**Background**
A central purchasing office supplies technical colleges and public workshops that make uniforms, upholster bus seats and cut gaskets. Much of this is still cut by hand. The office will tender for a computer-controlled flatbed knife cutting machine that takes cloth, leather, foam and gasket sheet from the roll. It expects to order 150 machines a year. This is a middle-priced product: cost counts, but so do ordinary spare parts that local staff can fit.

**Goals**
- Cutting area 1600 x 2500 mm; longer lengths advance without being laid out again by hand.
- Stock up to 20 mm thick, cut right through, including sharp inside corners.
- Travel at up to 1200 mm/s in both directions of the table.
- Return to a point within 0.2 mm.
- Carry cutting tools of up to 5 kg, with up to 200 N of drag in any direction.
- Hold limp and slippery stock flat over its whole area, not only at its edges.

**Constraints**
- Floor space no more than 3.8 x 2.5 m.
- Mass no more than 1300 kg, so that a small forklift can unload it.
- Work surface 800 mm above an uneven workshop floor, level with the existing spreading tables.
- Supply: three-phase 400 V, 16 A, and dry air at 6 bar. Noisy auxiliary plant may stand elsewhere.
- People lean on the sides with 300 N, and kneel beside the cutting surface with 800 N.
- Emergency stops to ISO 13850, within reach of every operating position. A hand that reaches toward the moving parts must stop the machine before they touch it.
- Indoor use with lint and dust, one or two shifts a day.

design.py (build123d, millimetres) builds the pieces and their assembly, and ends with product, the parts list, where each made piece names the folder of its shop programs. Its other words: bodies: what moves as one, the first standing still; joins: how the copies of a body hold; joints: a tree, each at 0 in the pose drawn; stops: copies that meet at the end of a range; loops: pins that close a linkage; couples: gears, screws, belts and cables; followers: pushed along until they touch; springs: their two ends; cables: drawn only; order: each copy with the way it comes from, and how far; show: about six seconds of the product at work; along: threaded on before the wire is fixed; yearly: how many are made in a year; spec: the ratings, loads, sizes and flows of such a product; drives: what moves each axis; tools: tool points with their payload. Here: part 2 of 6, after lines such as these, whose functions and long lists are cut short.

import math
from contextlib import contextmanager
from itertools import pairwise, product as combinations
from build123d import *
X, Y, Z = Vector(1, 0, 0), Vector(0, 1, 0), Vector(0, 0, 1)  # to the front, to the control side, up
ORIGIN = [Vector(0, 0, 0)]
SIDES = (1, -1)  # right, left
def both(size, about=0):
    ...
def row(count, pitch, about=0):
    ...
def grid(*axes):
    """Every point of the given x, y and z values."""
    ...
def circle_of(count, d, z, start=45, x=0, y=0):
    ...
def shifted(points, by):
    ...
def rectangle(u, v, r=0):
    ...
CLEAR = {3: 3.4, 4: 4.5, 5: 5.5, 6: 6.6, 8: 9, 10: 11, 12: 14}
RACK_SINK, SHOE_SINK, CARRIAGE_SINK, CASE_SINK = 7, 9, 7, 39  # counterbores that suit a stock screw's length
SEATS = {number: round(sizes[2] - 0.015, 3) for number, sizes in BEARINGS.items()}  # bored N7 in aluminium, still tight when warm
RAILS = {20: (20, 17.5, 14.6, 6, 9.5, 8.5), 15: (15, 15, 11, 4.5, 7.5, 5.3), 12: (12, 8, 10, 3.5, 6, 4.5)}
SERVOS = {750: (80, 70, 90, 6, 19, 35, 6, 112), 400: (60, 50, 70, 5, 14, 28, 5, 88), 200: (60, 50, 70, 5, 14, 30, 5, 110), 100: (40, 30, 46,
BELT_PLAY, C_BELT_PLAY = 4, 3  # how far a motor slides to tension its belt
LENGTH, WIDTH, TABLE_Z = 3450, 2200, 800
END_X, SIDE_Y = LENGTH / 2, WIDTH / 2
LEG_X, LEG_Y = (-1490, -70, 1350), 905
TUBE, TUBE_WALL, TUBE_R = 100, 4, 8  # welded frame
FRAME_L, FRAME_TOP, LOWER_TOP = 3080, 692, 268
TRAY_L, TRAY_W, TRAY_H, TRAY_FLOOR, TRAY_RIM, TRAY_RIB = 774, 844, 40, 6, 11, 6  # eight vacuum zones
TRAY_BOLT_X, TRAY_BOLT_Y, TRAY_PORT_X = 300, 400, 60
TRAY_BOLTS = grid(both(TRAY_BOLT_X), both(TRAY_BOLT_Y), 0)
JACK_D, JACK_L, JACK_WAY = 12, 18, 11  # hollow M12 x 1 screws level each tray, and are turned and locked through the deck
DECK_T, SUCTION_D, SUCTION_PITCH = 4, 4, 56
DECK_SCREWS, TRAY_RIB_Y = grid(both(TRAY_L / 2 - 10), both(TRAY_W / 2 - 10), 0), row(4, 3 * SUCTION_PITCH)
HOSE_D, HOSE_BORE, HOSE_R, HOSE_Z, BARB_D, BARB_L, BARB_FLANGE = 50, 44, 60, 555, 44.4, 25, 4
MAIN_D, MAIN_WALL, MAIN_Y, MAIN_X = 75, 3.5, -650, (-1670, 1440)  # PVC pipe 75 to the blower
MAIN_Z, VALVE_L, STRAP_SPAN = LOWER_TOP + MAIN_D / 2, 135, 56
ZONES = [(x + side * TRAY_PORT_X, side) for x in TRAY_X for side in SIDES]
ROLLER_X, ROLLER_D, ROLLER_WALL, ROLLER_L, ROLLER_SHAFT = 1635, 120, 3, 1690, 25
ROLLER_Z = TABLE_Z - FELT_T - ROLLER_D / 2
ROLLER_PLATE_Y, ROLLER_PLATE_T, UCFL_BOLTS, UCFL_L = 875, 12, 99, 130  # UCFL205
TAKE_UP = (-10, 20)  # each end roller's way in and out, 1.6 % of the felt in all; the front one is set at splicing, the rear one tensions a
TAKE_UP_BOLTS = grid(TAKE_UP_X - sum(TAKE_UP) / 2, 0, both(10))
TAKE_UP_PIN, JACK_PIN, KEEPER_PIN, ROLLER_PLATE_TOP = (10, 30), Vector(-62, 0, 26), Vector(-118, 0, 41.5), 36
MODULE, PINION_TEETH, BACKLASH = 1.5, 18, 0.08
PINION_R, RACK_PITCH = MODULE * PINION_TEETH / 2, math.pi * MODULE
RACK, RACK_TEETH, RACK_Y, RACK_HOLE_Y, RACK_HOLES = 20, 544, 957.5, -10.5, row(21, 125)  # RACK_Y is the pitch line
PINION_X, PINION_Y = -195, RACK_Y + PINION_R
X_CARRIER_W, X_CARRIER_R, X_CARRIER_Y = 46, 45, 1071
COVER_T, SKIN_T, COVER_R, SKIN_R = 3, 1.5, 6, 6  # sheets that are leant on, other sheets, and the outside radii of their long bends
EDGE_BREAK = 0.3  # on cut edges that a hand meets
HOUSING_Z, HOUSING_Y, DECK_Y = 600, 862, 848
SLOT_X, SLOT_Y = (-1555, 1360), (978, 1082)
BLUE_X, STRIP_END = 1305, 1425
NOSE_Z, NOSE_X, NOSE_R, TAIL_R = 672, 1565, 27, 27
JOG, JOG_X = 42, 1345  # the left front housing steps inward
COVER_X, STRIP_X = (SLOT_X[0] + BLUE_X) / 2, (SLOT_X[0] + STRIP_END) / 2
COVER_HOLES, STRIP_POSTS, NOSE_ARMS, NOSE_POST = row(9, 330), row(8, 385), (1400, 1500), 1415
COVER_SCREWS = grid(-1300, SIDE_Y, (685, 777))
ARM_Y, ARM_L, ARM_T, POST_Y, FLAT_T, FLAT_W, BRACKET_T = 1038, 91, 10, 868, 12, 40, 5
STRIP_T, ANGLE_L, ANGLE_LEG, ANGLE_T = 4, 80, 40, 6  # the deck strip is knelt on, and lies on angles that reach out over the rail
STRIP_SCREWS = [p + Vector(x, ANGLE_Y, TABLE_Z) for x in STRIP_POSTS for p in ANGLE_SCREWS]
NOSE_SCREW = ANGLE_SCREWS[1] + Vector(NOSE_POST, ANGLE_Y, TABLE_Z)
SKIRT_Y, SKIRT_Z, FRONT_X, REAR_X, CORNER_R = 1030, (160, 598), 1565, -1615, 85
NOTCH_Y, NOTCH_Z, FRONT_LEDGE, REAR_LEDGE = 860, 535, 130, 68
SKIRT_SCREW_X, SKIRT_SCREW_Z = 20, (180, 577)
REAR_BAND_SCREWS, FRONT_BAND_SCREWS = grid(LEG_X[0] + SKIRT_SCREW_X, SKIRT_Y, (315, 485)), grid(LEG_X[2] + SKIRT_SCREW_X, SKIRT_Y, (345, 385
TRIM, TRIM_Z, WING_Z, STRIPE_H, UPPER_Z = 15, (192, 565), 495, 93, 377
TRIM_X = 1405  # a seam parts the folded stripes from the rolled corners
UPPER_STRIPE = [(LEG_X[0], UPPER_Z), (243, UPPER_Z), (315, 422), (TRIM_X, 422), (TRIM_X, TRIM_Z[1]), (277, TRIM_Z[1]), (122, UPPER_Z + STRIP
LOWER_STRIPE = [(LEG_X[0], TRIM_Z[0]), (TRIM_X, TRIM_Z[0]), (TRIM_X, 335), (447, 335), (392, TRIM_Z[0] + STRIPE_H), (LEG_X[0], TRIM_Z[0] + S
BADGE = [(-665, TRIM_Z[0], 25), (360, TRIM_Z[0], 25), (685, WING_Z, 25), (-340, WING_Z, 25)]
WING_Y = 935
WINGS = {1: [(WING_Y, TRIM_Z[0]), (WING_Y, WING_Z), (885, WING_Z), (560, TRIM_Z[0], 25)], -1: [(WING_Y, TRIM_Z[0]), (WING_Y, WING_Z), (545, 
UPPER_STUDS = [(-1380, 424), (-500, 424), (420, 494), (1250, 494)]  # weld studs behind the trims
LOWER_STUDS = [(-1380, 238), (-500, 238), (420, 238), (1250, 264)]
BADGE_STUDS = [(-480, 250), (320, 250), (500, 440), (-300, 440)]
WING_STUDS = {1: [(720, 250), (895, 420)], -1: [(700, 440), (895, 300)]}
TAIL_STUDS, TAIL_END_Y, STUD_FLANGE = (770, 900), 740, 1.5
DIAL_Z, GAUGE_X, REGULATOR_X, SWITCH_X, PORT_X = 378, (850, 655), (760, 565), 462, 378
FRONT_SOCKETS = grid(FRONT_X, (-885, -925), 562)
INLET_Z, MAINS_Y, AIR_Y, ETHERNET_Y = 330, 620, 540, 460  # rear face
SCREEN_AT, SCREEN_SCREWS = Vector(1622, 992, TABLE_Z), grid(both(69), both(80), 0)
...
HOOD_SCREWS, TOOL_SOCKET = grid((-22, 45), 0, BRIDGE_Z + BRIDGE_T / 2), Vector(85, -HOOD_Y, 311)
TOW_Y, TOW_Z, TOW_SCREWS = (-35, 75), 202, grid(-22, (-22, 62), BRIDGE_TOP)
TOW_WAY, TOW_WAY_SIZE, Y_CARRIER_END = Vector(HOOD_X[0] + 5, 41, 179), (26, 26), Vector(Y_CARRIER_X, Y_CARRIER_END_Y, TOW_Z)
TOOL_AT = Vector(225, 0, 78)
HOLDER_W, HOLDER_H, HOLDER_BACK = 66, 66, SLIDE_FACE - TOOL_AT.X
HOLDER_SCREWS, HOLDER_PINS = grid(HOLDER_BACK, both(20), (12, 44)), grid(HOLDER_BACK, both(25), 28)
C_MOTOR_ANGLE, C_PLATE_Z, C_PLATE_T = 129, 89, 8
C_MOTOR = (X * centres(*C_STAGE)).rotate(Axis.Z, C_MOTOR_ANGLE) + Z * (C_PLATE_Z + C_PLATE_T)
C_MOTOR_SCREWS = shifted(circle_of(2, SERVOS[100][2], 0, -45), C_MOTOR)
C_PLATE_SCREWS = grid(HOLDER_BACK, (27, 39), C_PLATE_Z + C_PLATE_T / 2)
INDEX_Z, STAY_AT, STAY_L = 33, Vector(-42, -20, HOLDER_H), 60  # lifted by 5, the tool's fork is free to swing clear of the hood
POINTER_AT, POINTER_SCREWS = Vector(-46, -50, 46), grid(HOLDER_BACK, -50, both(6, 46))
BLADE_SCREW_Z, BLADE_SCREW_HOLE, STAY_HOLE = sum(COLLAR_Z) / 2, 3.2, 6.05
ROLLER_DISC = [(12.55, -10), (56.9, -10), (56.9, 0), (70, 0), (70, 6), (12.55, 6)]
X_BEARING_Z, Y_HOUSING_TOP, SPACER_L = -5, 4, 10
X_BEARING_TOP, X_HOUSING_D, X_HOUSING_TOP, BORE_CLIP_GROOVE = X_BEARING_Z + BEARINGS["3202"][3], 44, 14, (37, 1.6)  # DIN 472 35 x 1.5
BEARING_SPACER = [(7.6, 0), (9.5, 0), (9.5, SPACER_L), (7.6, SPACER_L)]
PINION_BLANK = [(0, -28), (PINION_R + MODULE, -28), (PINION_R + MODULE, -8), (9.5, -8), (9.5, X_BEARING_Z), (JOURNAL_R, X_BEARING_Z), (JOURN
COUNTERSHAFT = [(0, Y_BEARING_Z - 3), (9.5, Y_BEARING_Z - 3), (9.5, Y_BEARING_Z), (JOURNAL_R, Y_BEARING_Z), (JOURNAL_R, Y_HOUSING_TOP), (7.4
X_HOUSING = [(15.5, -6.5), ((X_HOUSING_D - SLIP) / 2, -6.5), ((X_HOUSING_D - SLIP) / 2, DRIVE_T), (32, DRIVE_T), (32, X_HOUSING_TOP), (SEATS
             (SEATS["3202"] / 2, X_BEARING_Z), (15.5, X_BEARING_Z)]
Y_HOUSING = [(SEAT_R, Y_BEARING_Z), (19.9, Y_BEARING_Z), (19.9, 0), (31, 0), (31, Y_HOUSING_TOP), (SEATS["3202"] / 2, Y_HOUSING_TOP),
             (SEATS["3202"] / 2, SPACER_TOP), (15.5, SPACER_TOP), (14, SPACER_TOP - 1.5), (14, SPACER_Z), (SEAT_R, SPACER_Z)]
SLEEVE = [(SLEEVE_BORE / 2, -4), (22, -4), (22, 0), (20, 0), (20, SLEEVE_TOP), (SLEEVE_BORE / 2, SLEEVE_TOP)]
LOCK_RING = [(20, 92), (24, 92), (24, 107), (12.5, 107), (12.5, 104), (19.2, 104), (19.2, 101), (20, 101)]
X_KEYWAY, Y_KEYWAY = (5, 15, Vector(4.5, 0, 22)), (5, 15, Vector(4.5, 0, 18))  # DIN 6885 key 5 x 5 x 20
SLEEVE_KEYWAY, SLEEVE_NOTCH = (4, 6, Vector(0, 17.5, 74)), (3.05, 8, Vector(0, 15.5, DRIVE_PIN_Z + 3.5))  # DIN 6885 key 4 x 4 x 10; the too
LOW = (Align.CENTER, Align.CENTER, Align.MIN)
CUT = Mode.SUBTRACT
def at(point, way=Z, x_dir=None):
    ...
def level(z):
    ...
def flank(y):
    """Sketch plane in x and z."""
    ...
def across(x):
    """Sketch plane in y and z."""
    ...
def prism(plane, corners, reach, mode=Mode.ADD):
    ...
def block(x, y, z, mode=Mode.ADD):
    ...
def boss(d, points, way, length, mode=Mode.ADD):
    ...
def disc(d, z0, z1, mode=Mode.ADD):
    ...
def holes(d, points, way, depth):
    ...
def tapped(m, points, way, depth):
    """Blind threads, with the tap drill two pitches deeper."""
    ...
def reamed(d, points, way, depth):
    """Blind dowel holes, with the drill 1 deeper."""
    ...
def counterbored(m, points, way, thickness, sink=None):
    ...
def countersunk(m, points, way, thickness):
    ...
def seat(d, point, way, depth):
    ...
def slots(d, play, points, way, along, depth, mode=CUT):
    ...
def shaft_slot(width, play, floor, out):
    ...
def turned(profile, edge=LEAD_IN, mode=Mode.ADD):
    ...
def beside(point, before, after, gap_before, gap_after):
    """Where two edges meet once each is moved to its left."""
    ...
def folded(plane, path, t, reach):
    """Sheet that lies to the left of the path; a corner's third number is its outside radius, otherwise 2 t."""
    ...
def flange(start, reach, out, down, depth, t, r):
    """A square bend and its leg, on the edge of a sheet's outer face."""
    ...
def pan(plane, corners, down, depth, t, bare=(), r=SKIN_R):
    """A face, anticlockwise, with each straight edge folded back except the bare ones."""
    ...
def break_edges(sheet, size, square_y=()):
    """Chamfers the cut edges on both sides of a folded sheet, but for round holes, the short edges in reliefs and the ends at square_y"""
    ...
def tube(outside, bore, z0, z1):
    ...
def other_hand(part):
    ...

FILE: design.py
# ======== Vacuum platform and conveyor ========

def tray_casting(stock=0):
    """The tray as cast, with stock on both faces."""
    with BuildPart() as tray:
        with BuildSketch(level(-stock)):
            spread = 2 * stock * math.tan(math.radians(1.5))
            RectangleRounded(TRAY_L + spread, TRAY_W + spread, 6 + spread / 2)
        extrude(amount=TRAY_H + 2 * stock, taper=1.5)
        with BuildPart(mode=CUT) as chamber:
            with BuildSketch(level(TRAY_FLOOR)) as floor:
                RectangleRounded(TRAY_L - 2 * TRAY_RIM, TRAY_W - 2 * TRAY_RIM, 24)
                for x, y in combinations(both(TRAY_L / 2), TRAY_RIB_Y):  # ribs, open in the middle for the air
                    with Locations((x, y)):
                        SlotOverall(TRAY_L - 80, TRAY_RIB + 2, mode=CUT)
                for bolt in TRAY_BOLTS:
                    with Locations((bolt.X, bolt.Y + math.copysign(15, bolt.Y))):
                        SlotCenterToCenter(30, 22, rotation=90, mode=CUT)
                rim = [v for v in floor.vertices() if (abs(v.X) > TRAY_L / 2 - TRAY_RIM - 0.1 and abs(v.Y) < 300) or (abs(v.Y) > TRAY_W / 2 - TRAY_RIM - 0.1 and abs(v.X) < 330)]
                fillet(rim, 8)
            extrude(amount=TRAY_H, taper=-1.5)
            fillet(chamber.faces().sort_by(Axis.Z)[0].edges(), 3)
    return tray.part


def make_vacuum_tray():
    with BuildPart() as tray:
        add(tray_casting())
        holes(HOSE_D, [X * TRAY_PORT_X], Z, TRAY_FLOOR)
        holes(JACK_WAY, TRAY_BOLTS, Z, TRAY_H)
        holes(JACK_D, TRAY_BOLTS, Z, JACK_L + 2)
        tapped(4, shifted(DECK_SCREWS, Z * TRAY_H), -Z, 10)
    return tray.part


def make_suction_plate():
    with BuildPart() as plate:
        with BuildSketch():
            RectangleRounded(TRAY_L, TRAY_W, 2)
            with GridLocations(SUCTION_PITCH, SUCTION_PITCH, 13, 15):
                Circle(SUCTION_D / 2, mode=CUT)
        extrude(amount=DECK_T)
        holes(JACK_WAY, TRAY_BOLTS, Z, DECK_T)
        countersunk(4, shifted(DECK_SCREWS, Z * DECK_T), -Z, DECK_T)
    return plate.part


def make_manifold():
    with BuildPart() as pipe:
        boss(MAIN_D, [X * MAIN_X[0]], X, MAIN_X[1] - MAIN_X[0])
        holes(MAIN_D - 2 * MAIN_WALL, [X * MAIN_X[0]], X, MAIN_X[1] - MAIN_X[0])
        holes(40, [X * x for x, _ in ZONES], -Y, MAIN_D)
    return pipe.part


def make_roller_tube():
    return tube(ROLLER_D, ROLLER_D - 2 * ROLLER_WALL, -ROLLER_L / 2, ROLLER_L / 2)  # drawn tube, too long for the lathe


def make_roller_disc():
    with BuildPart() as end:
        turned(ROLLER_DISC)
    return end.part


def make_roller_shaft():
    with BuildPart() as shaft:
        Cylinder(ROLLER_SHAFT / 2, 2 * (ROLLER_PLATE_Y + 40))
    return shaft.part


def make_roller_plate():
    face = -Y * ROLLER_PLATE_T / 2
    with BuildPart() as plate:
        prism(flank(face.Y), rectangle((-150, 66), (FRAME_TOP - ROLLER_Z, ROLLER_PLATE_TOP), 6), Y * ROLLER_PLATE_T)
        for d, points in ((40, ORIGIN), (12, grid(both(UCFL_BOLTS / 2), 0, 0)), (8, TAKE_UP_BOLTS), (TAKE_UP_PIN[0], [JACK_PIN])):
            holes(d, shifted(points, face), Y, ROLLER_PLATE_T)
    return plate.part


def unit_screws():
    return [p for length, _, _, places in UNITS.values() for x, y in places for p in grid(both(length / 2 + UNIT_EAR, x), y, PANEL_Z)]


def cabinet_wall(end):
    return Pos(CABINET_X[end > 0], CABINET_Y, 0) * Rot(0, 0, 90 - 90 * end)


def on_face(place, points):
    return [(place * Location(p)).position for p in points]


def wall_screws(y):
    """Where the back or the cover is screwed to both end walls."""
    return [Vector(p.X, y, p.Z) for end in SIDES for p in on_face(cabinet_wall(end), WALL_SIDE_SCREWS)]


def window(place, size, depth):
    plane = Plane(place)
    prism(plane, rectangle(both(size[0] / 2), both(size[1] / 2), 2), -plane.z_dir * depth, CUT)


def make_electrical_plate():
    with BuildPart() as plate:  # floor, back and front lip of the cabinet
        path = [(PANEL_Y[0], CABINET_TOP), (PANEL_Y[0], LOWER_TOP), (PANEL_Y[1], LOWER_TOP), (PANEL_Y[1], CABINET_LIP)]
        folded(across(CABINET_X[0]), path, PANEL_T, X * (CABINET_X[1] - CABINET_X[0]))
        block(PANEL_X, both(CABINET_HALF - 18, CABINET_Y), (LOWER_TOP, PANEL_Z))
        for x, way in zip(CABINET_X, SIDES):
            block((x, x + way * CABINET_RIM), (PANEL_Y[1] - PANEL_T, PANEL_Y[1]), (CABINET_LIP, CABINET_TOP - 4))
        window(at(LIP_ENTRY, Y, X), ENTRY_CUT, PANEL_T)
        holes(CLEAR[4], wall_screws(PANEL_Y[0]), Y, PANEL_Y[1] - PANEL_Y[0])
        holes(CLEAR[4], grid(LEG_X[1:], PANEL_SCREW_Y, PANEL_Z) + [p for end in SIDES for p in on_face(cabinet_wall(end), WALL_FLOOR_SCREWS)], -Z, PANEL_T)
        holes(CLINCH[4][0], unit_screws() + [EARTH_AT], -Z, PANEL_T)
        holes(CLINCH[3][0], shifted(VALVE_BOARD_HOLES, VALVE_BOARD_AT), -Z, PANEL_T)
    return plate.part


def make_cabinet_end():
    fan = at(FAN_AT, X, Y)
    with BuildPart() as wall:
        pan(across(0), rectangle(both(CABINET_HALF), (PANEL_Z, CABINET_TOP)), -X, CABINET_RIM, PANEL_T, r=2 * PANEL_T)
        window(fan, (FAN_CUT, FAN_CUT), PANEL_T)
        for entry in WALL_ENTRIES:
            window(at(entry, X, Y), ENTRY_CUT, PANEL_T)
        holes(CLEAR[4], on_face(fan, FAN_SCREWS), -X, PANEL_T)
        holes(CLINCH[4][0], WALL_FLOOR_SCREWS, Z, PANEL_T)
        holes(CLINCH[4][0], WALL_SIDE_SCREWS, -Y, 2 * CABINET_HALF)
    return wall.part


def make_cabinet_cover(edge=EDGE_BREAK):
    with BuildPart() as cover:
        folded(across(CABINET_X[0]), [(PANEL_Y[0] - 5, CABINET_TOP), (PANEL_Y[1], CABINET_TOP), (PANEL_Y[1], CABINET_LIP - 8)], SKIN_T, X * (CABINET_X[1] - CABINET_X[0]))
        holes(CLEAR[4], wall_screws(PANEL_Y[1]), Y, SKIN_T)
        break_edges(cover, edge)
    return cover.part


def board(size, points):
    with BuildPart() as card:
        Box(*size, BOARD_T, align=LOW)
        holes(3.2, points, Z, BOARD_T)
    return card.part


def make_valve_board():
    return board(VALVE_BOARD, VALVE_BOARD_HOLES)


def make_head_board():
    return board(HEAD_BOARD, HEAD_BOARD_HOLES)


# ======== Side housings ========

def x_carrier_screws():
    return grid(X_CARRIER_BEND - X_CARRIER_RUNS[0] + 10, both(9, X_CARRIER_Y), HOUSING_Z)


def side_cover():
    length = BLUE_X - SLOT_X[0]
    folded(across(-length / 2), [(ARM_Y - 12, HOUSING_Z), (SIDE_Y, HOUSING_Z, COVER_R), (SIDE_Y, TABLE_Z, COVER_R), (SLOT_Y[1], TABLE_Z)], COVER_T, X * length)
    holes(CLEAR[6], grid(COVER_HOLES, ARM_Y, HOUSING_Z), Z, COVER_T)
    holes(4, shifted(COVER_SCREWS, -X * COVER_X), -Y, COVER_T)


def make_side_cover(edge=EDGE_BREAK):
    with BuildPart() as cover:
        side_cover()
        holes(CLEAR[4], shifted(x_carrier_screws(), -X * COVER_X), Z, COVER_T)
        break_edges(cover, edge)
    return cover.part


def make_left_side_cover(edge=EDGE_BREAK):
    with BuildPart() as cover:
        side_cover()
        break_edges(cover, edge)
    return other_hand(cover.part)


def make_deck_strip(edge=EDGE_BREAK):
    length = STRIP_END - SLOT_X[0] - 1
    with BuildPart() as strip:
        folded(across(-length / 2), [(SLOT_Y[0], TABLE_Z), (DECK_Y, TABLE_Z), (DECK_Y, TABLE_Z - 25)], STRIP_T, X * length)
        holes(CLEAR[5], STRIP_SCREWS, -Z, STRIP_T)
        break_edges(strip, edge)
    return strip.part


def tail_profile():
    return [(SLOT_X[0], TABLE_Z), (-END_X, TABLE_Z, 2 * COVER_T), (-END_X, HOUSING_Z, TAIL_R), (SLOT_X[0], HOUSING_Z)]


def make_tail_wrap(edge=EDGE_BREAK):
    width = SIDE_Y - COVER_T - HOUSING_Y
    with BuildPart() as wrap:
        folded(flank(-width / 2), tail_profile(), COVER_T, Y * width)
        holes(22.3, grid(REAR_STOP_X, 0, TABLE_Z), -Z, COVER_T)  # 22 mm stop button
        break_edges(wrap, edge)
    return wrap.part


def make_tail_cheek():
    with BuildPart() as cheek:
        prism(flank(-COVER_T / 2), tail_profile(), Y * COVER_T)
    return cheek.part


def make_inner_tail_cheek():
    with BuildPart() as cheek:
        prism(flank(-COVER_T / 2), tail_profile(), Y * COVER_T)
        slots(44, 200, grid(100 - ROLLER_X - TAKE_UP[1], -COVER_T / 2, ROLLER_Z), Y, X, COVER_T)  # slips over the roller's shaft
    return cheek.part


def nose_profile(start):
    return [(start, HOUSING_Z), (NOSE_X, HOUSING_Z, 2 * COVER_T), (END_X, NOSE_Z, 2 * COVER_T), (END_X, TABLE_Z, NOSE_R), (start, TABLE_Z)]


def nose_wrap(jog):
    """Top, front and underside of a front housing."""
    outer = SIDE_Y - COVER_T
    folded(flank(HOUSING_Y - 9), nose_profile(BLUE_X + 0.5), COVER_T, Y * (outer - HOUSING_Y + 9))
    inboard = [(END_X, DECK_Y), (END_X, HOUSING_Y), (NOSE_X - 10, HOUSING_Y), (NOSE_X - 10, DECK_Y + 1), (STRIP_END, DECK_Y + 1), (STRIP_END, SLOT_Y[0] + 0.5),
               (SLOT_X[1], SLOT_Y[0] + 0.5), (SLOT_X[1], SLOT_Y[1]), (BLUE_X, SLOT_Y[1]), (BLUE_X, DECK_Y)]
    if jog:
        knee = JOG_X - COVER_T * math.tan(math.pi / 8)
        prism(level(0), [(knee, outer), (knee + jog, outer - jog), (END_X, outer - jog), (END_X, outer)], Z * TABLE_Z, CUT)
        inboard[7:8] = [(SLOT_X[1], SLOT_Y[1] - 22), (SLOT_X[1] - 22, SLOT_Y[1])]
    prism(level(0), inboard, Z * TABLE_Z, CUT)
    slope = Vector(END_X - NOSE_X, 0, NOSE_Z - HOUSING_Z)
    prism(Plane((NOSE_X, 0, HOUSING_Z), slope, -Y), rectangle((-300, 20), (-20, 130)), Y * (ARM_Y - 12), CUT)  # open over the frame
    holes(CLEAR[6], grid(NOSE_ARMS, ARM_Y, HOUSING_Z), Z, COVER_T)
    holes(CLEAR[6], [NOSE_SCREW], -Z, COVER_T)


def make_right_nose_wrap(edge=EDGE_BREAK):
    with BuildPart() as wrap:
        nose_wrap(0)
        prism(level(TABLE_Z), rectangle(both(62, SCREEN_AT.X), both(93, SCREEN_AT.Y), 2), -Z * COVER_T, CUT)
        holes(CLEAR[4], shifted(SCREEN_SCREWS, SCREEN_AT), -Z, COVER_T)
        holes(22.3, [*CONSOLE_BUTTONS, CONSOLE_STOP], -Z, COVER_T)
        break_edges(wrap, edge)
    return wrap.part


def make_left_nose_wrap(edge=EDGE_BREAK):
    with BuildPart() as wrap:
        nose_wrap(JOG)
        holes(22.3, [FRONT_STOP], -Z, COVER_T)
        break_edges(wrap, edge)
    return other_hand(wrap.part)


def make_right_nose_cheek(edge=EDGE_BREAK):
    with BuildPart() as cheek:
        prism(flank(SIDE_Y), nose_profile(BLUE_X + 0.5), -Y * COVER_T)
        holes(16.2, SIDE_BUTTONS, -Y, COVER_T)
        break_edges(cheek, edge)
    return cheek.part


def make_left_nose_cheek(edge=EDGE_BREAK):
    with BuildPart() as cheek:
        folded(level(HOUSING_Z), [(BLUE_X, -SIDE_Y), (JOG_X, -SIDE_Y), (JOG_X + JOG, JOG - SIDE_Y), (END_X, JOG - SIDE_Y)], COVER_T, Z * (TABLE_Z - HOUSING_Z))
        prism(flank(0), nose_profile(BLUE_X + 0.5), -Y * WIDTH, Mode.INTERSECT)
        break_edges(cheek, edge)
    return cheek.part


def make_inner_nose_cheek():
    with BuildPart() as cheek:
        prism(flank(-COVER_T / 2), nose_profile(NOSE_X - 9), Y * COVER_T)
        slots(44, 200, grid(ROLLER_X + TAKE_UP[1] - 100, -COVER_T / 2, ROLLER_Z), Y, X, COVER_T)  # slips over the roller's shaft
    return cheek.part


# ======== Skirts and trims ========

def skirt_screws(y):
    return grid((LEG_X[0] + SKIRT_SCREW_X, *both(SKIRT_SCREW_X, LEG_X[1]), LEG_X[2] - SKIRT_SCREW_X), y, SKIRT_SCREW_Z)


def skirt():
    path = [(SKIRT_Y - 20, SKIRT_Z[0]), (SKIRT_Y, SKIRT_Z[0], SKIN_R), (SKIRT_Y, SKIRT_Z[1], SKIN_R), (SKIRT_Y - 20, SKIRT_Z[1])]
    folded(across(LEG_X[0] + 0.5), path, SKIN_T, X * (LEG_X[2] - LEG_X[0] - 1))
    holes(CLEAR[6], skirt_screws(SKIRT_Y) + REAR_BAND_SCREWS, -Y, SKIN_T)
    holes(CLEAR[5], [Vector(x, SKIRT_Y, z) for x, z in UPPER_STUDS + LOWER_STUDS], -Y, SKIN_T)


def make_right_skirt(edge=EDGE_BREAK):
    with BuildPart() as panel:
        skirt()
        holes(22.3, grid((*GAUGE_X, *REGULATOR_X, SWITCH_X, PORT_X), SKIRT_Y, DIAL_Z), -Y, SKIN_T)
        break_edges(panel, edge)
    return panel.part


def make_left_skirt(edge=EDGE_BREAK):
    with BuildPart() as panel:
        skirt()
        break_edges(panel, edge)
    return other_hand(panel.part)


def end_panel(face_x, seam_x, ledge):
    """An end of the base with its two rolled corners, notched for the felt's return run."""
    end = math.copysign(1, face_x)
    path = [(seam_x + end / 2, -end * SKIRT_Y), (face_x, -end * SKIRT_Y, CORNER_R), (face_x, end * SKIRT_Y, CORNER_R), (seam_x + end / 2, end * SKIRT_Y)]
    folded(level(SKIRT_Z[0]), path, SKIN_T, Z * (SKIRT_Z[1] - SKIRT_Z[0]))
    for z, out, depth in ((NOTCH_Z - SKIN_R, Z, ledge), (SKIRT_Z[0] + SKIN_R, -Z, 20)):
        block(both(5, face_x), both(NOTCH_Y), (z, z + 100 * out.Z), CUT)
        flange(Vector(face_x, SKIN_T - NOTCH_Y, z), Y * 2 * (NOTCH_Y - SKIN_T), out, -X * end, depth, SKIN_T, SKIN_R)
    holes(CLEAR[6], grid(seam_x + end * SKIRT_SCREW_X, -SKIRT_Y, SKIRT_SCREW_Z), Y, 2 * SKIRT_Y)


def make_front_panel(edge=EDGE_BREAK):
    studs = BADGE_STUDS + [(side * y, z) for side in SIDES for y, z in WING_STUDS[side]]
    with BuildPart() as panel:
        end_panel(FRONT_X, LEG_X[2], FRONT_LEDGE)
        holes(CLEAR[5], [Vector(FRONT_X, y, z) for y, z in studs], -X, SKIN_T)
        holes(16.2, FRONT_SOCKETS, -X, SKIN_T)
        holes(CLEAR[6], FRONT_BAND_SCREWS, -Y, 2 * SKIRT_Y)
        break_edges(panel, edge)
    return panel.part


def make_notch_cheek():
    with BuildPart() as cheek:
        prism(flank(-SKIN_T / 2), rectangle((FRONT_X - FRONT_LEDGE, FRONT_X), (NOTCH_Z - SKIN_R, FRAME_TOP - TUBE - 1)), Y * SKIN_T)
    return cheek.part


def make_rear_panel(edge=EDGE_BREAK):
    with BuildPart() as panel:
        end_panel(REAR_X, LEG_X[0], REAR_LEDGE)
        holes(CLEAR[5], grid(REAR_X, tuple(side * y for side in SIDES for y in TAIL_STUDS), (TRIM_Z[0] + STRIPE_H / 2, UPPER_Z + STRIPE_H / 2)), X, SKIN_T)
        holes(MAIN_D + 5, grid(REAR_X, MAIN_Y, MAIN_Z), X, SKIN_T)
        holes(25.3, grid(REAR_X, MAINS_Y, INLET_Z), X, SKIN_T)
        holes(16.2, grid(REAR_X, AIR_Y, INLET_Z), X, SKIN_T)
        holes(22.3, grid(REAR_X, ETHERNET_Y, INLET_Z), X, SKIN_T)
        window(at(BREAKER_AT, -X, Y), BREAKER_BOX, SKIN_T)
        holes(CLEAR[4], on_face(at(BREAKER_AT, -X, Y), BREAKER_SCREWS), X, SKIN_T)
        slots(8, 120, grid(REAR_X, row(15, 30), 380), X, Z, SKIN_T)  # vents
        break_edges(panel, edge)
    return panel.part


def stripe(corners, side, edge):
    with BuildPart() as trim:
        pan(flank(side * (SKIRT_Y + TRIM)), corners, -Y * side, TRIM, SKIN_T)
        break_edges(trim, edge)
    return trim.part


def make_right_upper_stripe(edge=EDGE_BREAK):
    return stripe(UPPER_STRIPE, 1, edge)


def make_left_upper_stripe(edge=EDGE_BREAK):
    return other_hand(make_right_upper_stripe(edge))


def make_right_lower_stripe(edge=EDGE_BREAK):
    return stripe(LOWER_STRIPE, 1, edge)


def make_left_lower_stripe(edge=EDGE_BREAK):
    return other_hand(make_right_lower_stripe(edge))


def corner_cover(wing, edge):
    x, y = FRONT_X + TRIM, SKIRT_Y + TRIM
    with BuildPart() as cover:
        folded(level(TRIM_Z[0]), [(x, WING_Y), (x, y, CORNER_R + TRIM), (TRIM_X + 0.5, y)], SKIN_T, Z * (TRIM_Z[1] - TRIM_Z[0]))
        pan(across(x), wing, -X, TRIM, SKIN_T, bare=(0,))
        break_edges(cover, edge)
    return cover.part


def make_right_corner_cover(edge=EDGE_BREAK):
    return corner_cover(WINGS[1], edge)


def make_left_corner_cover(edge=EDGE_BREAK):
    return other_hand(corner_cover(WINGS[-1], edge))


def make_tail_stripe(edge=EDGE_BREAK):
    x, y = REAR_X - TRIM, SKIRT_Y + TRIM
    with BuildPart() as trim:
        folded(level(-STRIPE_H / 2), [(LEG_X[0] - 0.5, y), (x, y, CORNER_R + TRIM), (x, WING_Y)], SKIN_T, Z * STRIPE_H)
        pan(across(x), rectangle((TAIL_END_Y, WING_Y), both(STRIPE_H / 2)), X, TRIM, SKIN_T, bare=(1,))
        break_edges(trim, edge)
    return trim.part


def make_corner_rib():
    outer, inner = CORNER_R + TRIM - SKIN_T, CORNER_R + 0.5
    with BuildPart() as rib:  # closes the edge of a rolled trim
        prism(level(0), [(outer, -8), (outer, outer, outer), (-38, outer), (-38, inner), (inner, inner, inner), (inner, -8)], Z * SKIN_T)
    return rib.part


def make_front_badge(edge=EDGE_BREAK):
    with BuildPart() as badge:
        pan(across(FRONT_X + TRIM), BADGE, -X, TRIM, SKIN_T)
        break_edges(badge, edge)
    return badge.part


# ======== Gantry ========

def beam_hollow():
    x, low, high, g = FACE_X - BEAM_WALL, BEAM_WALL, BEAM_H - BEAM_WALL, BEAM_GUSSET
    return [(g - x, low), (x - g, low), (x, low + g), (x, high - g), (x - g, high), (g - x, high), (-x, high - g), (-x, low + g)]


def y_stop_screws(x, y):
    return [Vector(x, side * y, BEAM_H / 2 + p.Y) for side in SIDES for p in Y_STOP_SCREWS]


def make_y_stop():
    with BuildPart() as stop:
        Box(Y_STOP_L, Y_STOP_W, Y_STOP_H, align=LOW)
        counterbored(5, shifted(Y_STOP_SCREWS, Z * Y_STOP_H), -Z, Y_STOP_H)
        tapped(6, grid(Y_STOP_L / 2, 0, Y_STOP_H / 2), -X, 12)  # buffer
    return stop.part


def make_beam():
    with BuildPart() as beam:
        prism(flank(-BEAM_Y), rectangle(both(FACE_X), (0, BEAM_H), BEAM_R), Y * BEAM_L)
        prism(flank(-BEAM_Y), beam_hollow(), Y * BEAM_L, CUT)
        for z in Y_RAIL_Z:
            edge = z - RAILS[15][0] / 2
            block((FACE_X, FACE_X + LEDGE_H), both(BEAM_Y), (edge - LEDGE_W, edge))
        tapped(4, grid(FACE_X, Y_RAIL_HOLES, Y_RAIL_Z), -X, 7.5)
        tapped(6, Y_BUFFERS, -X, 9)
        holes(5, Y_FLAGS + y_stop_screws(FACE_X, BEAM_STOP_Y), -X, BEAM_WALL)
        for side in SIDES:
            turn = 90 - 90 * side
            tapped(6, [p.rotate(Axis.Z, turn) for p in SUPPORT_SCREWS], Z, 12)
            holes(DOWEL_D, [p.rotate(Axis.Z, turn) for p in SUPPORT_DOWELS], Z, 10)
            holes(RISER_D, [Y * side * RISER_Y], Z, BEAM_WALL + 4)
            tapped(6, shifted(BEAM_END_SCREWS, Y * side * BEAM_Y), -Y * side, 14)
            holes(6, shifted(CYLINDER_SCREWS, Vector(CLAMP_X, side * CLAMP_Y, CLAMP_Z)), X, BEAM_WALL)
        holes(5, CHAIN_TRAY_SCREWS, X, BEAM_WALL)
        holes(OUTLET_D, BEAM_OUTLETS, X, BEAM_WALL)
        holes(4, [BEAM_EARTH], X, BEAM_WALL)
        tapped(4, GUARD_SCREWS + IDLER_CAP_SCREWS, -Z, 8)
        tapped(5, Y_PLATE_SCREWS, -Z, 10)
        holes(40, grid(Y_BELT_X, Y_PULLEY_Y, BEAM_H), -Z, 30)
        holes(4, shifted(Y_HOUSING_SCREWS, Vector(Y_BELT_X, Y_PULLEY_Y, BEAM_H)), -Z, BEAM_WALL)
        holes(6, shifted(IDLER_SCREWS, Vector(Y_BELT_X, -Y_PULLEY_Y, BEAM_H)), -Z, BEAM_WALL)
    return beam.part


def make_shoe():
    drive = shifted(DRIVE_SCREWS, Vector(PINION_X, PINION_Y, SHOE_TOP))
    with BuildPart() as shoe:  # alike at both ends, so that it serves either side
        prism(level(SHOE_Z), rectangle(both(SHOE_L / 2), SHOE_Y, 5), Z * SHOE_T)
        for end in SIDES:
            prism(level(REBATE_Z), rectangle((end * REBATE_X, end * SHOE_L), (REBATE_Y, WIDTH), 7), -Z * SHOE_T, CUT)
            slots(CLEAR[6], MESH_PLAY, [Vector(end * p.X, p.Y, p.Z) for p in drive], -Z, Y, SHOE_T)  # set the mesh
        counterbored(5, X_BLOCK_SCREWS, -Z, SHOE_T, SHOE_SINK)
        holes(CLEAR[6], shifted(SUPPORT_SCREWS, Z * SHOE_Z), Z, SHOE_T)
        reamed(DOWEL_D, shifted(SUPPORT_DOWELS, Z * SHOE_TOP), -Z, SHOE_DOWEL_DEPTH)
        holes(RISER_D, grid(0, RISER_Y, SHOE_Z), Z, SHOE_T)
        holes(CLEAR[4], shifted(CARRIER_END_SCREWS, X_CARRIER_END), Z, SHOE_T)
    return shoe.part


def make_gantry_support():
    with BuildPart() as support:
        prism(level(0), rectangle(both(SUPPORT_L / 2), (SUPPORT_Y, BEAM_Y), 3), Z * SHOE_TOP)
        holes(RISER_D, [Y * RISER_Y], -Z, -SHOE_TOP)  # cable way
        holes(CLEAR[6], SUPPORT_SCREWS, -Z, -SHOE_TOP)
        reamed(DOWEL_D, SUPPORT_DOWELS, -Z, 8)
        reamed(DOWEL_D, shifted(SUPPORT_DOWELS, Z * SHOE_TOP), Z, 8)
    return support.part


def x_motor_screws(z):
    return circle_of(4, SERVOS[750][2], z, 45, X_MOTOR.X, X_MOTOR.Y)

def make_drive_plate():
    with BuildPart() as plate:  # turned over for the left side
        prism(level(0), rectangle(DRIVE_X, DRIVE_Y, 8), Z * DRIVE_T)
        holes(X_HOUSING_D, ORIGIN, Z, DRIVE_T)
        holes(4, HOUSING_SCREWS, Z, DRIVE_T)
        holes(6, DRIVE_SCREWS, Z, DRIVE_T)
        slots(SERVOS[750][1] + 0.2, BELT_PLAY, [X_MOTOR], Z, X, DRIVE_T)  # 80 mm servo flange; the slots tension the belt
        slots(CLEAR[6], BELT_PLAY, x_motor_screws(0), Z, X, DRIVE_T)
        tapped(4, shifted(X_GUARD_SCREWS, X * X_GUARD_X), -Y, 8)
    return plate.part


def make_x_belt_guard():
    wall = (DRIVE_Y[1], DRIVE_Y[1] + SKIN_T)
    with BuildPart() as guard:  # keeps fingers in the slot from the belt
        pan(level(X_GUARD_TOP), rectangle(both(X_GUARD_X - DRIVE_X[0]), (X_GUARD_Y, wall[1])), -Z, X_GUARD_TOP - DRIVE_T - 0.5, SKIN_T, r=2 * SKIN_T)
        block(DRIVE_X, both(9, X_GUARD_Y), (0, X_GUARD_TOP - 14), CUT)  # passes over the rear roller's shaft
        block(both(50), wall, (0.5, DRIVE_T + 1))
        holes(CLEAR[4], X_GUARD_SCREWS, Y, SKIN_T)
    return guard.part


def make_pinion_housing():
    with BuildPart() as housing:
        turned(X_HOUSING)
        disc(BORE_CLIP_GROOVE[0], X_BEARING_TOP, X_BEARING_TOP + BORE_CLIP_GROOVE[1], CUT)
        countersunk(4, shifted(HOUSING_SCREWS, Z * X_HOUSING_TOP), -Z, X_HOUSING_TOP - DRIVE_T)
    return housing.part


def make_bearing_spacer():
    with BuildPart() as spacer:
        turned(BEARING_SPACER, 0.3)
    return spacer.part


def tooth_gaps(z):
    """The gaps of the involute pinion, 20 degrees."""
    base, root, tip = PINION_R * math.cos(math.radians(20)), PINION_R - 1.25 * MODULE, PINION_R + MODULE + 0.2

    def involute(r):
        angle = math.acos(min(base / r, 1))
        return math.tan(angle) - angle

    def point(r, side):
        half = (RACK_PITCH / 2 + BACKLASH) / (2 * PINION_R) + involute(r) - involute(PINION_R)
        return r * math.cos(half), side * r * math.sin(half)

    with BuildSketch() as gap:
        with BuildLine():
            for side in SIDES:
                Line(point(root, side), point(base, side))
                Spline([point(base + (tip - base) * k / 5, side) for k in range(6)])
            for r in (root, tip):
                Line(point(r, 1), point(r, -1))
        make_face()
    with BuildSketch(level(z)) as gaps:
        with PolarLocations(0, PINION_TEETH):
            add(gap.sketch)
    return gaps.sketch


def make_pinion_shaft():
    with BuildPart() as shaft:
        turned(PINION_BLANK)
        extrude(tooth_gaps(PINION_BLANK[0][1]), RACK, mode=CUT)
        shaft_slot(*X_KEYWAY, X)
        tapped(5, [Z * PINION_BLANK[-1][1]], -Z, 10)
    return shaft.part


def make_countershaft():
    with BuildPart() as shaft:
        turned(COUNTERSHAFT)
        shaft_slot(*Y_KEYWAY, X)
        tapped(5, [Z * COUNTERSHAFT[-1][1]], -Z, 10)
    return shaft.part


def make_countershaft_housing():
    with BuildPart() as housing:
        turned(Y_HOUSING)
        countersunk(4, shifted(Y_HOUSING_SCREWS, Z * Y_HOUSING_TOP), -Z, Y_HOUSING_TOP)
    return housing.part


def y_motor_screws(z):
    return circle_of(4, SERVOS[400][2], z, Y_MOTOR_ANGLE + 45, Y_MOTOR.X, Y_MOTOR.Y)  # both runs of the belt pass between them


def make_y_motor_plate(edge=EDGE_BREAK):
    corners = [(Y_PLATE_X, Y_PLATE_Y[0], 4), (-20, Y_PLATE_Y[0], 4), (-20, 945, 4), (-55, 945, 4), (-55, Y_PLATE_Y[1], 4), (Y_PLATE_X, Y_PLATE_Y[1], 4)]
    with BuildPart() as plate:
        prism(level(BEAM_H), corners, Z * Y_PLATE_T)
        holes(CLEAR[5], Y_PLATE_SCREWS, Z, Y_PLATE_T)
        holes(4, Y_COVER_POSTS, -Z, Y_PLATE_T)
        slots(SERVOS[400][1] + 0.4, BELT_PLAY, [Y_MOTOR], Z, Y, Y_PLATE_T)  # 60 mm servo flange; the slots tension the belt
        slots(CLEAR[5], BELT_PLAY, y_motor_screws(BEAM_H), Z, Y, Y_PLATE_T)
        break_edges(plate, edge)
    return plate.part


def make_y_drive_cover(edge=EDGE_BREAK):
    under, r, front, start, end = BEAM_H + Y_PLATE_T + Y_COVER_LIFT, 2 * SKIN_T, HOOD_X[0] - 6, GUARD_L / 2 + 1, Y_PLATE_Y[1] + 1
    top, lip = under + SKIN_T, (Y_PLATE_Y[0] + 2 * r, Y_PLATE_Y[0] + 2 * r + 100)
    with BuildPart() as cover:
        pan(level(top), rectangle((Y_PLATE_X, front), (Y_PLATE_Y[0], end + r)), -Z, Y_COVER_LIFT, SKIN_T, bare=(1,), r=r)
        flange(Vector(front, lip[0], top), Y * (lip[1] - lip[0]), X, -Z, Y_COVER_LIFT, SKIN_T, r)
        path = [(front, under), (11, under), (FACE_X - 3.5, 120), (FACE_X - 3.5, BEAM_H + 1)]  # runs on over the wheel and closes its nips
        folded(flank(start), path, SKIN_T, Y * (end - start))
        flange(Vector(front - r, end, top), X * 60, Y, -Z, Y_COVER_LIFT, SKIN_T, r)
        holes(CLEAR[4], shifted(Y_COVER_POSTS, Z * Y_COVER_LIFT), Z, SKIN_T)
        holes(11, grid(Y_BELT_X, Y_PULLEY_Y, under), Z, SKIN_T)  # clears the shaft's end screw
        slots(*Y_VENT_SIZE, [Y_VENT], Z, Y, SKIN_T)
        break_edges(cover, edge, (lip[1], end))
    return cover.part


def make_idler_cap():
    under, r, end = GUARD_TOP + 4.5, 2 * SKIN_T, 4 - BEAM_Y
    with BuildPart() as cap:  # a closed cap for the open bracket, against the belt's nips
        folded(flank(end), [(-32, BEAM_H + 6), (-32, under), (8, under), (23, under - 15), (23, BEAM_H), (FACE_X - 2, BEAM_H)], SKIN_T, Y * (-GUARD_L / 2 - 1 - end))
        flange(Vector(-27, end, under + SKIN_T), X * 31, -Y, -Z, 24, SKIN_T, r)
        holes(CLEAR[4], IDLER_CAP_SCREWS, Z, SKIN_T)
    return cap.part


def make_idler_base():
    with BuildPart() as base:
        prism(level(0), rectangle((-16, 32), (-47, 25), 4), Z * IDLER_BASE_T)
        holes(8, ORIGIN, Z, IDLER_BASE_T)
        slots(CLEAR[6], 12, IDLER_SCREWS, Z, Y, IDLER_BASE_T)  # tension the belt
    return base.part


def make_belt_guard(edge=EDGE_BREAK):
    with BuildPart() as guard:
        folded(flank(-GUARD_L / 2), [(GUARD_X - 28, GUARD_TOP), (GUARD_X, GUARD_TOP, SKIN_R), (GUARD_X, BEAM_H, SKIN_R), (FACE_X - 2, BEAM_H)], SKIN_T, Y * GUARD_L)
        holes(CLEAR[4], [p for p in GUARD_SCREWS if p.Y == 0], Z, SKIN_T)
        slots(CLEAR[4], GUARD_PLAY, [p for p in GUARD_SCREWS if p.Y != 0], Z, Y, SKIN_T)
        break_edges(guard, edge)
    return guard.part


def y_carrier_screws():
    return grid(both(9, Y_CARRIER_X), Y_CARRIER_BEND + Y_CARRIER_RUNS[0] - 10, CHAIN_TRAY_Z)


def make_carrier_tray(edge=EDGE_BREAK):
    with BuildPart() as tray:
        path = [(CHAIN_TRAY_X, 38), (CHAIN_TRAY_X, CHAIN_TRAY_Z), (-FACE_X, CHAIN_TRAY_Z), (-FACE_X, 38)]
        folded(flank(CHAIN_TRAY_Y[0]), path, SKIN_T, Y * (CHAIN_TRAY_Y[1] - CHAIN_TRAY_Y[0]))
        holes(CLEAR[5], CHAIN_TRAY_SCREWS, -X, SKIN_T)
        holes(10, shifted(CHAIN_TRAY_SCREWS, X * (CHAIN_TRAY_X + FACE_X)), X, SKIN_T)  # the driver passes
        holes(CLEAR[4], y_carrier_screws(), Z, SKIN_T)
        block(both(CYLINDER_SIZE[0] / 2 + 2, CLAMP_X), both(CYLINDER_SIZE[1] / 2 + 3, -CLAMP_Y), (0, BEAM_H), CUT)  # the left feed clamp passes
        break_edges(tray, edge)
    return tray.part


def make_clamp_pad():
    with BuildPart() as pad:
        prism(level(0), rectangle(both(CLAMP_PAD[0] / 2), both(CLAMP_PAD[1] / 2), 4), -Z * CLAMP_PAD[2])
    return pad.part


def barrier_screws():
    return [Vector(BARRIER_X[end > 0] + end * x, 0, BARRIER_Z) for end in SIDES for x in BARRIER_SCREWS]


def make_right_end_plate(edge=EDGE_BREAK):
    corners = [(POD_X[0], POD_Z[0], 3), (-FACE_X, POD_Z[0]), (-FACE_X, 0), (FACE_X, 0), (FACE_X, POD_Z[0]), (POD_X[1], POD_Z[0], 3), (POD_X[1], POD_Z[1], 3), (POD_X[0], POD_Z[1], 3)]
    with BuildPart() as plate:
        prism(flank(0), corners, Y * POD_PLATE_T)
        countersunk(6, shifted(BEAM_END_SCREWS, Y * POD_PLATE_T), -Y, POD_PLATE_T)
        holes(CLEAR[5], POD_POSTS, Y, POD_PLATE_T)
        holes(40, [Z * 45], Y, POD_PLATE_T)  # cable way
        holes(LENS_D, grid(BARRIER_X, 0, BARRIER_Z), Y, POD_PLATE_T)
        holes(CLEAR[3], barrier_screws(), Y, POD_PLATE_T)
        break_edges(plate, edge)
    return plate.part


def make_left_end_plate(edge=EDGE_BREAK):
    return other_hand(make_right_end_plate(edge))


def make_end_housing(edge=EDGE_BREAK):
    half = (POD_X[1] - POD_X[0]) / 2
    with BuildPart() as housing:
        pan(flank(POD_Y), rectangle(both(half), POD_Z), -Y, POD_DEPTH, SKIN_T, r=2 * SKIN_T)
        holes(22.3, grid(-half, POD_DEVICE_Y, POD_STOP_Z), X, 2 * half)
        holes(18.3, grid(-half, POD_DEVICE_Y, POD_EYE_Z), X, 2 * half)
        break_edges(housing, edge)
    return housing.part


def make_housing_post():
    with BuildPart() as post:
        disc(12, 0, POD_DEPTH - SKIN_T)
        tapped(5, ORIGIN, Z, 10)
    return post.part


def make_red_face():
    with BuildPart() as face:
        prism(flank(POD_Y), rectangle(both((POD_X[1] - POD_X[0]) / 2 - 8), (POD_Z[0] + 7, POD_Z[1] - 7), 2), Y * POD_FACE_T)
    return face.part


# ======== Head ========

def make_carriage_plate():
    with BuildPart() as plate:
        block((CARRIAGE_X, CHEEK_X), both(HEAD_W / 2), (-1, BRIDGE_Z))
        counterbored(4, Y_BLOCK_SCREWS, -X, CARRIAGE_T, CARRIAGE_SINK)
        holes(6, grid(CHEEK_X, both(CHEEK_Y), (*CHEEK_SCREW_Z, CHEEK_OWN_Z)), -X, CARRIAGE_T)
        holes(PIN_D, grid(CHEEK_X, both(CHEEK_Y), CHEEK_PIN_Z), -X, CARRIAGE_T)
        tapped(5, y_stop_screws(CARRIAGE_X, HEAD_STOP_Y), X, 10)
        holes(8, grid(CHEEK_X, 0, BEAM_H / 2), -X, CARRIAGE_T)  # limit sensor, M8 x 1
        tapped(5, BRIDGE_SCREWS, -Z, 14)
    return plate.part


def make_carriage_cheek():
    with BuildPart() as cheek:
        block((0, CHEEK_L), both(CHEEK_T / 2), (15, HOOD_Z[0]))
        holes(CLEAR[6], grid(0, 0, CHEEK_SCREW_Z), X, CHEEK_L)
        counterbored(6, grid(CHEEK_L, 0, CHEEK_OWN_Z), -X, CHEEK_L)
        reamed(PIN_D, grid(0, 0, CHEEK_PIN_Z), X, PIN_L / 2)
        reamed(PIN_D, grid(CHEEK_L, 0, PLATE_PIN_Z), -X, PIN_L / 2)
    return cheek.part


def make_bridge():
    edge = HOOD_Y - SKIN_T
    with BuildPart() as bridge:
        prism(level(BRIDGE_Z), rectangle((HOOD_X[0] + 3, CHEEK_X), both(edge), 2), Z * BRIDGE_T)
        counterbored(5, shifted(BRIDGE_SCREWS + JAW_SCREWS, Z * BRIDGE_T), -Z, BRIDGE_T)
        holes(5, TOW_SCREWS, -Z, BRIDGE_T)
        holes(3, shifted(HEAD_BOARD_HOLES, HEAD_BOARD_AT), -Z, BRIDGE_T)
        for side in SIDES:
            tapped(4, shifted(HOOD_SCREWS, Y * side * edge), -Y * side, 8)
    return bridge.part


def make_belt_jaw():
    with BuildPart() as jaw:
        block((JAW_X - JAW_T, JAW_X), both(30), (JAW_Z, BRIDGE_Z))
        tapped(5, JAW_SCREWS, -Z, 14)
        holes(CLEAR[4], GRIP_SCREWS, X, JAW_T)
    return jaw.part


def make_tow_bracket():
    top, riser = TOW_Z + COVER_T, TOW_WAY.X
    with BuildPart() as bracket:
        folded(flank(TOW_Y[0]), [(CHAIN_TRAY_X, TOW_Z), (riser, TOW_Z), (riser, BRIDGE_TOP), (-12, BRIDGE_TOP)], COVER_T, Y * (TOW_Y[1] - TOW_Y[0]))
        flange(Vector(CHAIN_TRAY_X, TOW_Y[1], top), X * (HOOD_X[0] - 2 - CHAIN_TRAY_X), Y, -Z, 32, COVER_T, 2 * COVER_T)  # ends above the carrier
        slots(*TOW_WAY_SIZE, [TOW_WAY], X, Y, COVER_T)  # cable way
        holes(CLEAR[5], TOW_SCREWS, Z, COVER_T)
        holes(CLEAR[4], [p.rotate(Axis.Z, 90) + Y_CARRIER_END for p in CARRIER_END_SCREWS], Z, COVER_T)
    return bracket.part


def make_head_plate():
    with BuildPart() as plate:
        prism(across(PLATE_X), rectangle(both(HEAD_W / 2), (0, PLATE_H), PLATE_R), X * PLATE_T)
        window = (NUT_Z - NUT_BLOCK_H + Z_RANGE[0] - 1, NUT_Z + Z_RANGE[1] + 4)
        prism(across(PLATE_X), rectangle(both(27), window, 7), X * PLATE_T, CUT)  # stops the nut block before the blade is through the felt
        counterbored(6, grid(PLATE_FACE, both(CHEEK_Y), CHEEK_SCREW_Z), -X, PLATE_T)
        holes(PIN_D, grid(PLATE_FACE, both(CHEEK_Y), PLATE_PIN_Z), -X, PLATE_T)
        slots(Z_SEAT_W, Z_RAIL_L, Z_SEATS, X, Z, PLATE_T)
        holes(3, shifted(grid(PLATE_FACE, Z_RAIL_Y, Z_RAIL_HOLES), Z * Z_RAIL_Z), -X, PLATE_T)
        holes(8, [Z_SENSOR], X, PLATE_T)  # home sensor, M8 x 1
        holes(HEAD_WAY_D, HEAD_WAYS, X, PLATE_T)  # cable ways
        tapped(5, Z_PLATE_SCREWS, -Z, 13)
        holes(PIN_D, Z_PLATE_PINS, -Z, PIN_L / 2)
    return plate.part


def z_motor_screws(z):
    return circle_of(4, SERVOS[200][2], z, 45, Z_MOTOR.X)


def make_z_drive_plate():
    top = PLATE_H + Z_PLATE_T
    with BuildPart() as plate:
        prism(level(PLATE_H), rectangle((Z_MOTOR.X - 35, PLATE_FACE), both(36), 4), Z * Z_PLATE_T)
        block(both(40, Z_MOTOR.X), both(40), (PLATE_H, Z_MOTOR.Z), CUT)
        slots(SERVOS[200][1] + 0.2, BELT_PLAY, [Z_MOTOR], Z, X, Z_MOTOR_T)  # 60 mm servo flange; the slots tension the belt
        slots(CLEAR[5], BELT_PLAY, z_motor_screws(top), -Z, X, Z_MOTOR_T)
        holes(22, grid(SCREW_X, 0, top), -Z, Z_PLATE_T)
        seat(SEATS["7000"], Vector(SCREW_X, 0, top), -Z, 8)  # 7000 bearings, back to back
        seat(SEATS["7000"], Vector(SCREW_X, 0, PLATE_H), Z, 8)
        counterbored(5, shifted(Z_PLATE_SCREWS, Z * Z_PLATE_T), -Z, Z_PLATE_T)
        reamed(PIN_D, Z_PLATE_PINS, Z, PIN_L / 2 + 1)
    return plate.part


def make_nut_block():
    with BuildPart() as nut_block:
        prism(level(NUT_Z), rectangle((SCREW_X - 16, SLIDE_X), both(20), 2), -Z * NUT_BLOCK_H)
        seat(24, Vector(SCREW_X, 0, NUT_Z), -Z, NUT_BLOCK_H)  # 1204 ball nut
        tapped(4, shifted(NUT_SCREWS, Vector(SCREW_X, 0, NUT_Z)), -Z, 12)
        tapped(5, NUT_BLOCK_SCREWS, -X, 14)
    return nut_block.part


def behind_slide(points):
    return shifted(points, TOOL_AT - X * SLIDE_T)


def make_z_slide():
    with BuildPart() as slide:
        prism(across(SLIDE_X), rectangle(both(SLIDE_W / 2), (TOOL_AT.Z, SLIDE_TOP), 3), X * SLIDE_T)
        counterbored(3, Z_BLOCK_SCREWS, -X, SLIDE_T)
        counterbored(5, shifted(NUT_BLOCK_SCREWS, X * SLIDE_T), -X, SLIDE_T)
        counterbored(5, behind_slide(HOLDER_SCREWS), X, SLIDE_T)
        holes(PIN_D, behind_slide(HOLDER_PINS), X, SLIDE_T)
        counterbored(4, behind_slide(C_PLATE_SCREWS + POINTER_SCREWS), X, SLIDE_T)
    return slide.part


def make_tool_holder():
    half = HOLDER_W / 2
    with BuildPart() as holder:
        prism(level(0), [(HOLDER_BACK, -half), (half - 8, -half), (half, 8 - half), (half, half - 8), (half - 8, half), (HOLDER_BACK, half)], Z * HOLDER_H)
        holes(48, ORIGIN, Z, HOLDER_H)
        seat(SEATS["6808"], Z * 0, Z, 7)  # 6808 bearings
        seat(SEATS["6808"], Z * HOLDER_H, -Z, 7)
        tapped(5, HOLDER_SCREWS, X, 14)
        holes(PIN_D, HOLDER_PINS, X, PIN_L / 2)
        holes(STAY_HOLE, [STAY_AT], -Z, 12)  # with room for retaining compound
        holes(8, [Z * INDEX_Z], -Y, half)  # index sensor, M8 x 1
    return holder.part


def make_c_motor_plate():
    along = X.rotate(Axis.Z, C_MOTOR_ANGLE)
    with BuildPart() as plate:
        prism(level(C_PLATE_Z), [(HOLDER_BACK, 20), (-34, 20, 3), (-23, 31, 3), (-23, 80, 3), (HOLDER_BACK, 80)], Z * C_PLATE_T)
        slots(SERVOS[100][1] + 0.2, C_BELT_PLAY, [C_MOTOR], -Z, along, C_PLATE_T)  # 40 mm servo flange; the slots tension the belt
        slots(CLEAR[4], C_BELT_PLAY, C_MOTOR_SCREWS, -Z, along, C_PLATE_T)
        tapped(4, C_PLATE_SCREWS, X, 8)
    return plate.part


def make_pointer_block():
    with BuildPart() as mount:
        block((HOLDER_BACK, POINTER_AT.X + 12), both(10, POINTER_AT.Y), both(12.5, POINTER_AT.Z))
        holes(12.1, [POINTER_AT - Z * 12.5], Z, 25)
        holes(4, [POINTER_AT], X, 12)
        tapped(4, POINTER_SCREWS, X, 8)
    return mount.part


def hood_top():
    return [(HOOD_Y, HOOD_Z[1]), *HOOD_CHANNEL, (-HOOD_Y, HOOD_Z[1])]


def hood_notch():
    """The underside of the lid's channel."""
    points = [Vector(*p) for p in hood_top()]
    ways = [(b - a).normalized() for a, b in pairwise(points)]
    return [tuple(beside(p, u, v, SKIN_T, SKIN_T))[:2] for p, (u, v) in zip(points[1:], pairwise(ways))]


def make_hood_front(edge=EDGE_BREAK):
    path = [(HOOD_X[0] + SKIN_T, -HOOD_Y), (HOOD_X[1], -HOOD_Y), *HOOD_FRONT, (HOOD_X[1], HOOD_Y - SKIN_T)]
    with BuildPart() as shell:
        folded(level(HOOD_Z[0]), path, SKIN_T, Z * (HOOD_Z[1] - HOOD_Z[0] - SKIN_T))
        block((PLATE_FACE, HOOD_X[1]), both(HOOD_Y), (HOOD_Z[0], HOOD_NOTCH_Z), CUT)
        holes(CLEAR[4], shifted(HOOD_SCREWS, -Y * HOOD_Y), Y, SKIN_T)
        holes(16.2, [TOOL_SOCKET], Y, SKIN_T)
        prism(across(PLATE_FACE), hood_notch(), X * (HOOD_X[1] - PLATE_FACE), CUT)
        break_edges(shell, edge)
    return shell.part


def make_hood_back(edge=EDGE_BREAK):
    with BuildPart() as shell:
        folded(level(HOOD_Z[0]), [(HOOD_X[1], HOOD_Y), (HOOD_X[0], HOOD_Y), (HOOD_X[0], -HOOD_Y)], SKIN_T, Z * (HOOD_Z[1] - HOOD_Z[0] - SKIN_T))
        block((PLATE_FACE, HOOD_X[1]), both(HOOD_Y), (HOOD_Z[0], HOOD_NOTCH_Z), CUT)
        block(both(5, HOOD_X[0]), (TOW_Y[0] - 1, TOW_Y[1] + 1), (HOOD_Z[0], HOOD_NOTCH_Z), CUT)
        holes(CLEAR[4], shifted(HOOD_SCREWS, Y * HOOD_Y), -Y, SKIN_T)
        prism(across(HOOD_X[0]), hood_notch(), X * SKIN_T, CUT)
        break_edges(shell, edge)
    return shell.part


def make_hood_lid(edge=EDGE_BREAK):
    corners = [(HOOD_X[0], -HOOD_Y), (HOOD_X[1], -HOOD_Y, 3), *[(*p, 2) for p in HOOD_FRONT], (HOOD_X[1], HOOD_Y), (HOOD_X[0], HOOD_Y, 3)]
    with BuildPart() as lid:
        folded(across(HOOD_X[0]), hood_top(), SKIN_T, X * (HOOD_X[1] - HOOD_X[0]))
        prism(level(0), corners, Z * HOOD_Z[1], Mode.INTERSECT)
        break_edges(lid, edge)
    return lid.part


# ======== Tool ========

def make_sleeve():
    with BuildPart() as sleeve:
        turned(SLEEVE)
        shaft_slot(*SLEEVE_NOTCH, Y)
        shaft_slot(*SLEEVE_KEYWAY, Y)
        holes(6.6, [Z * INDEX_Z], -Y, 25)  # index mark
    return sleeve.part


def make_lock_ring():
    with BuildPart() as ring:
        turned(LOCK_RING)
    return ring.part
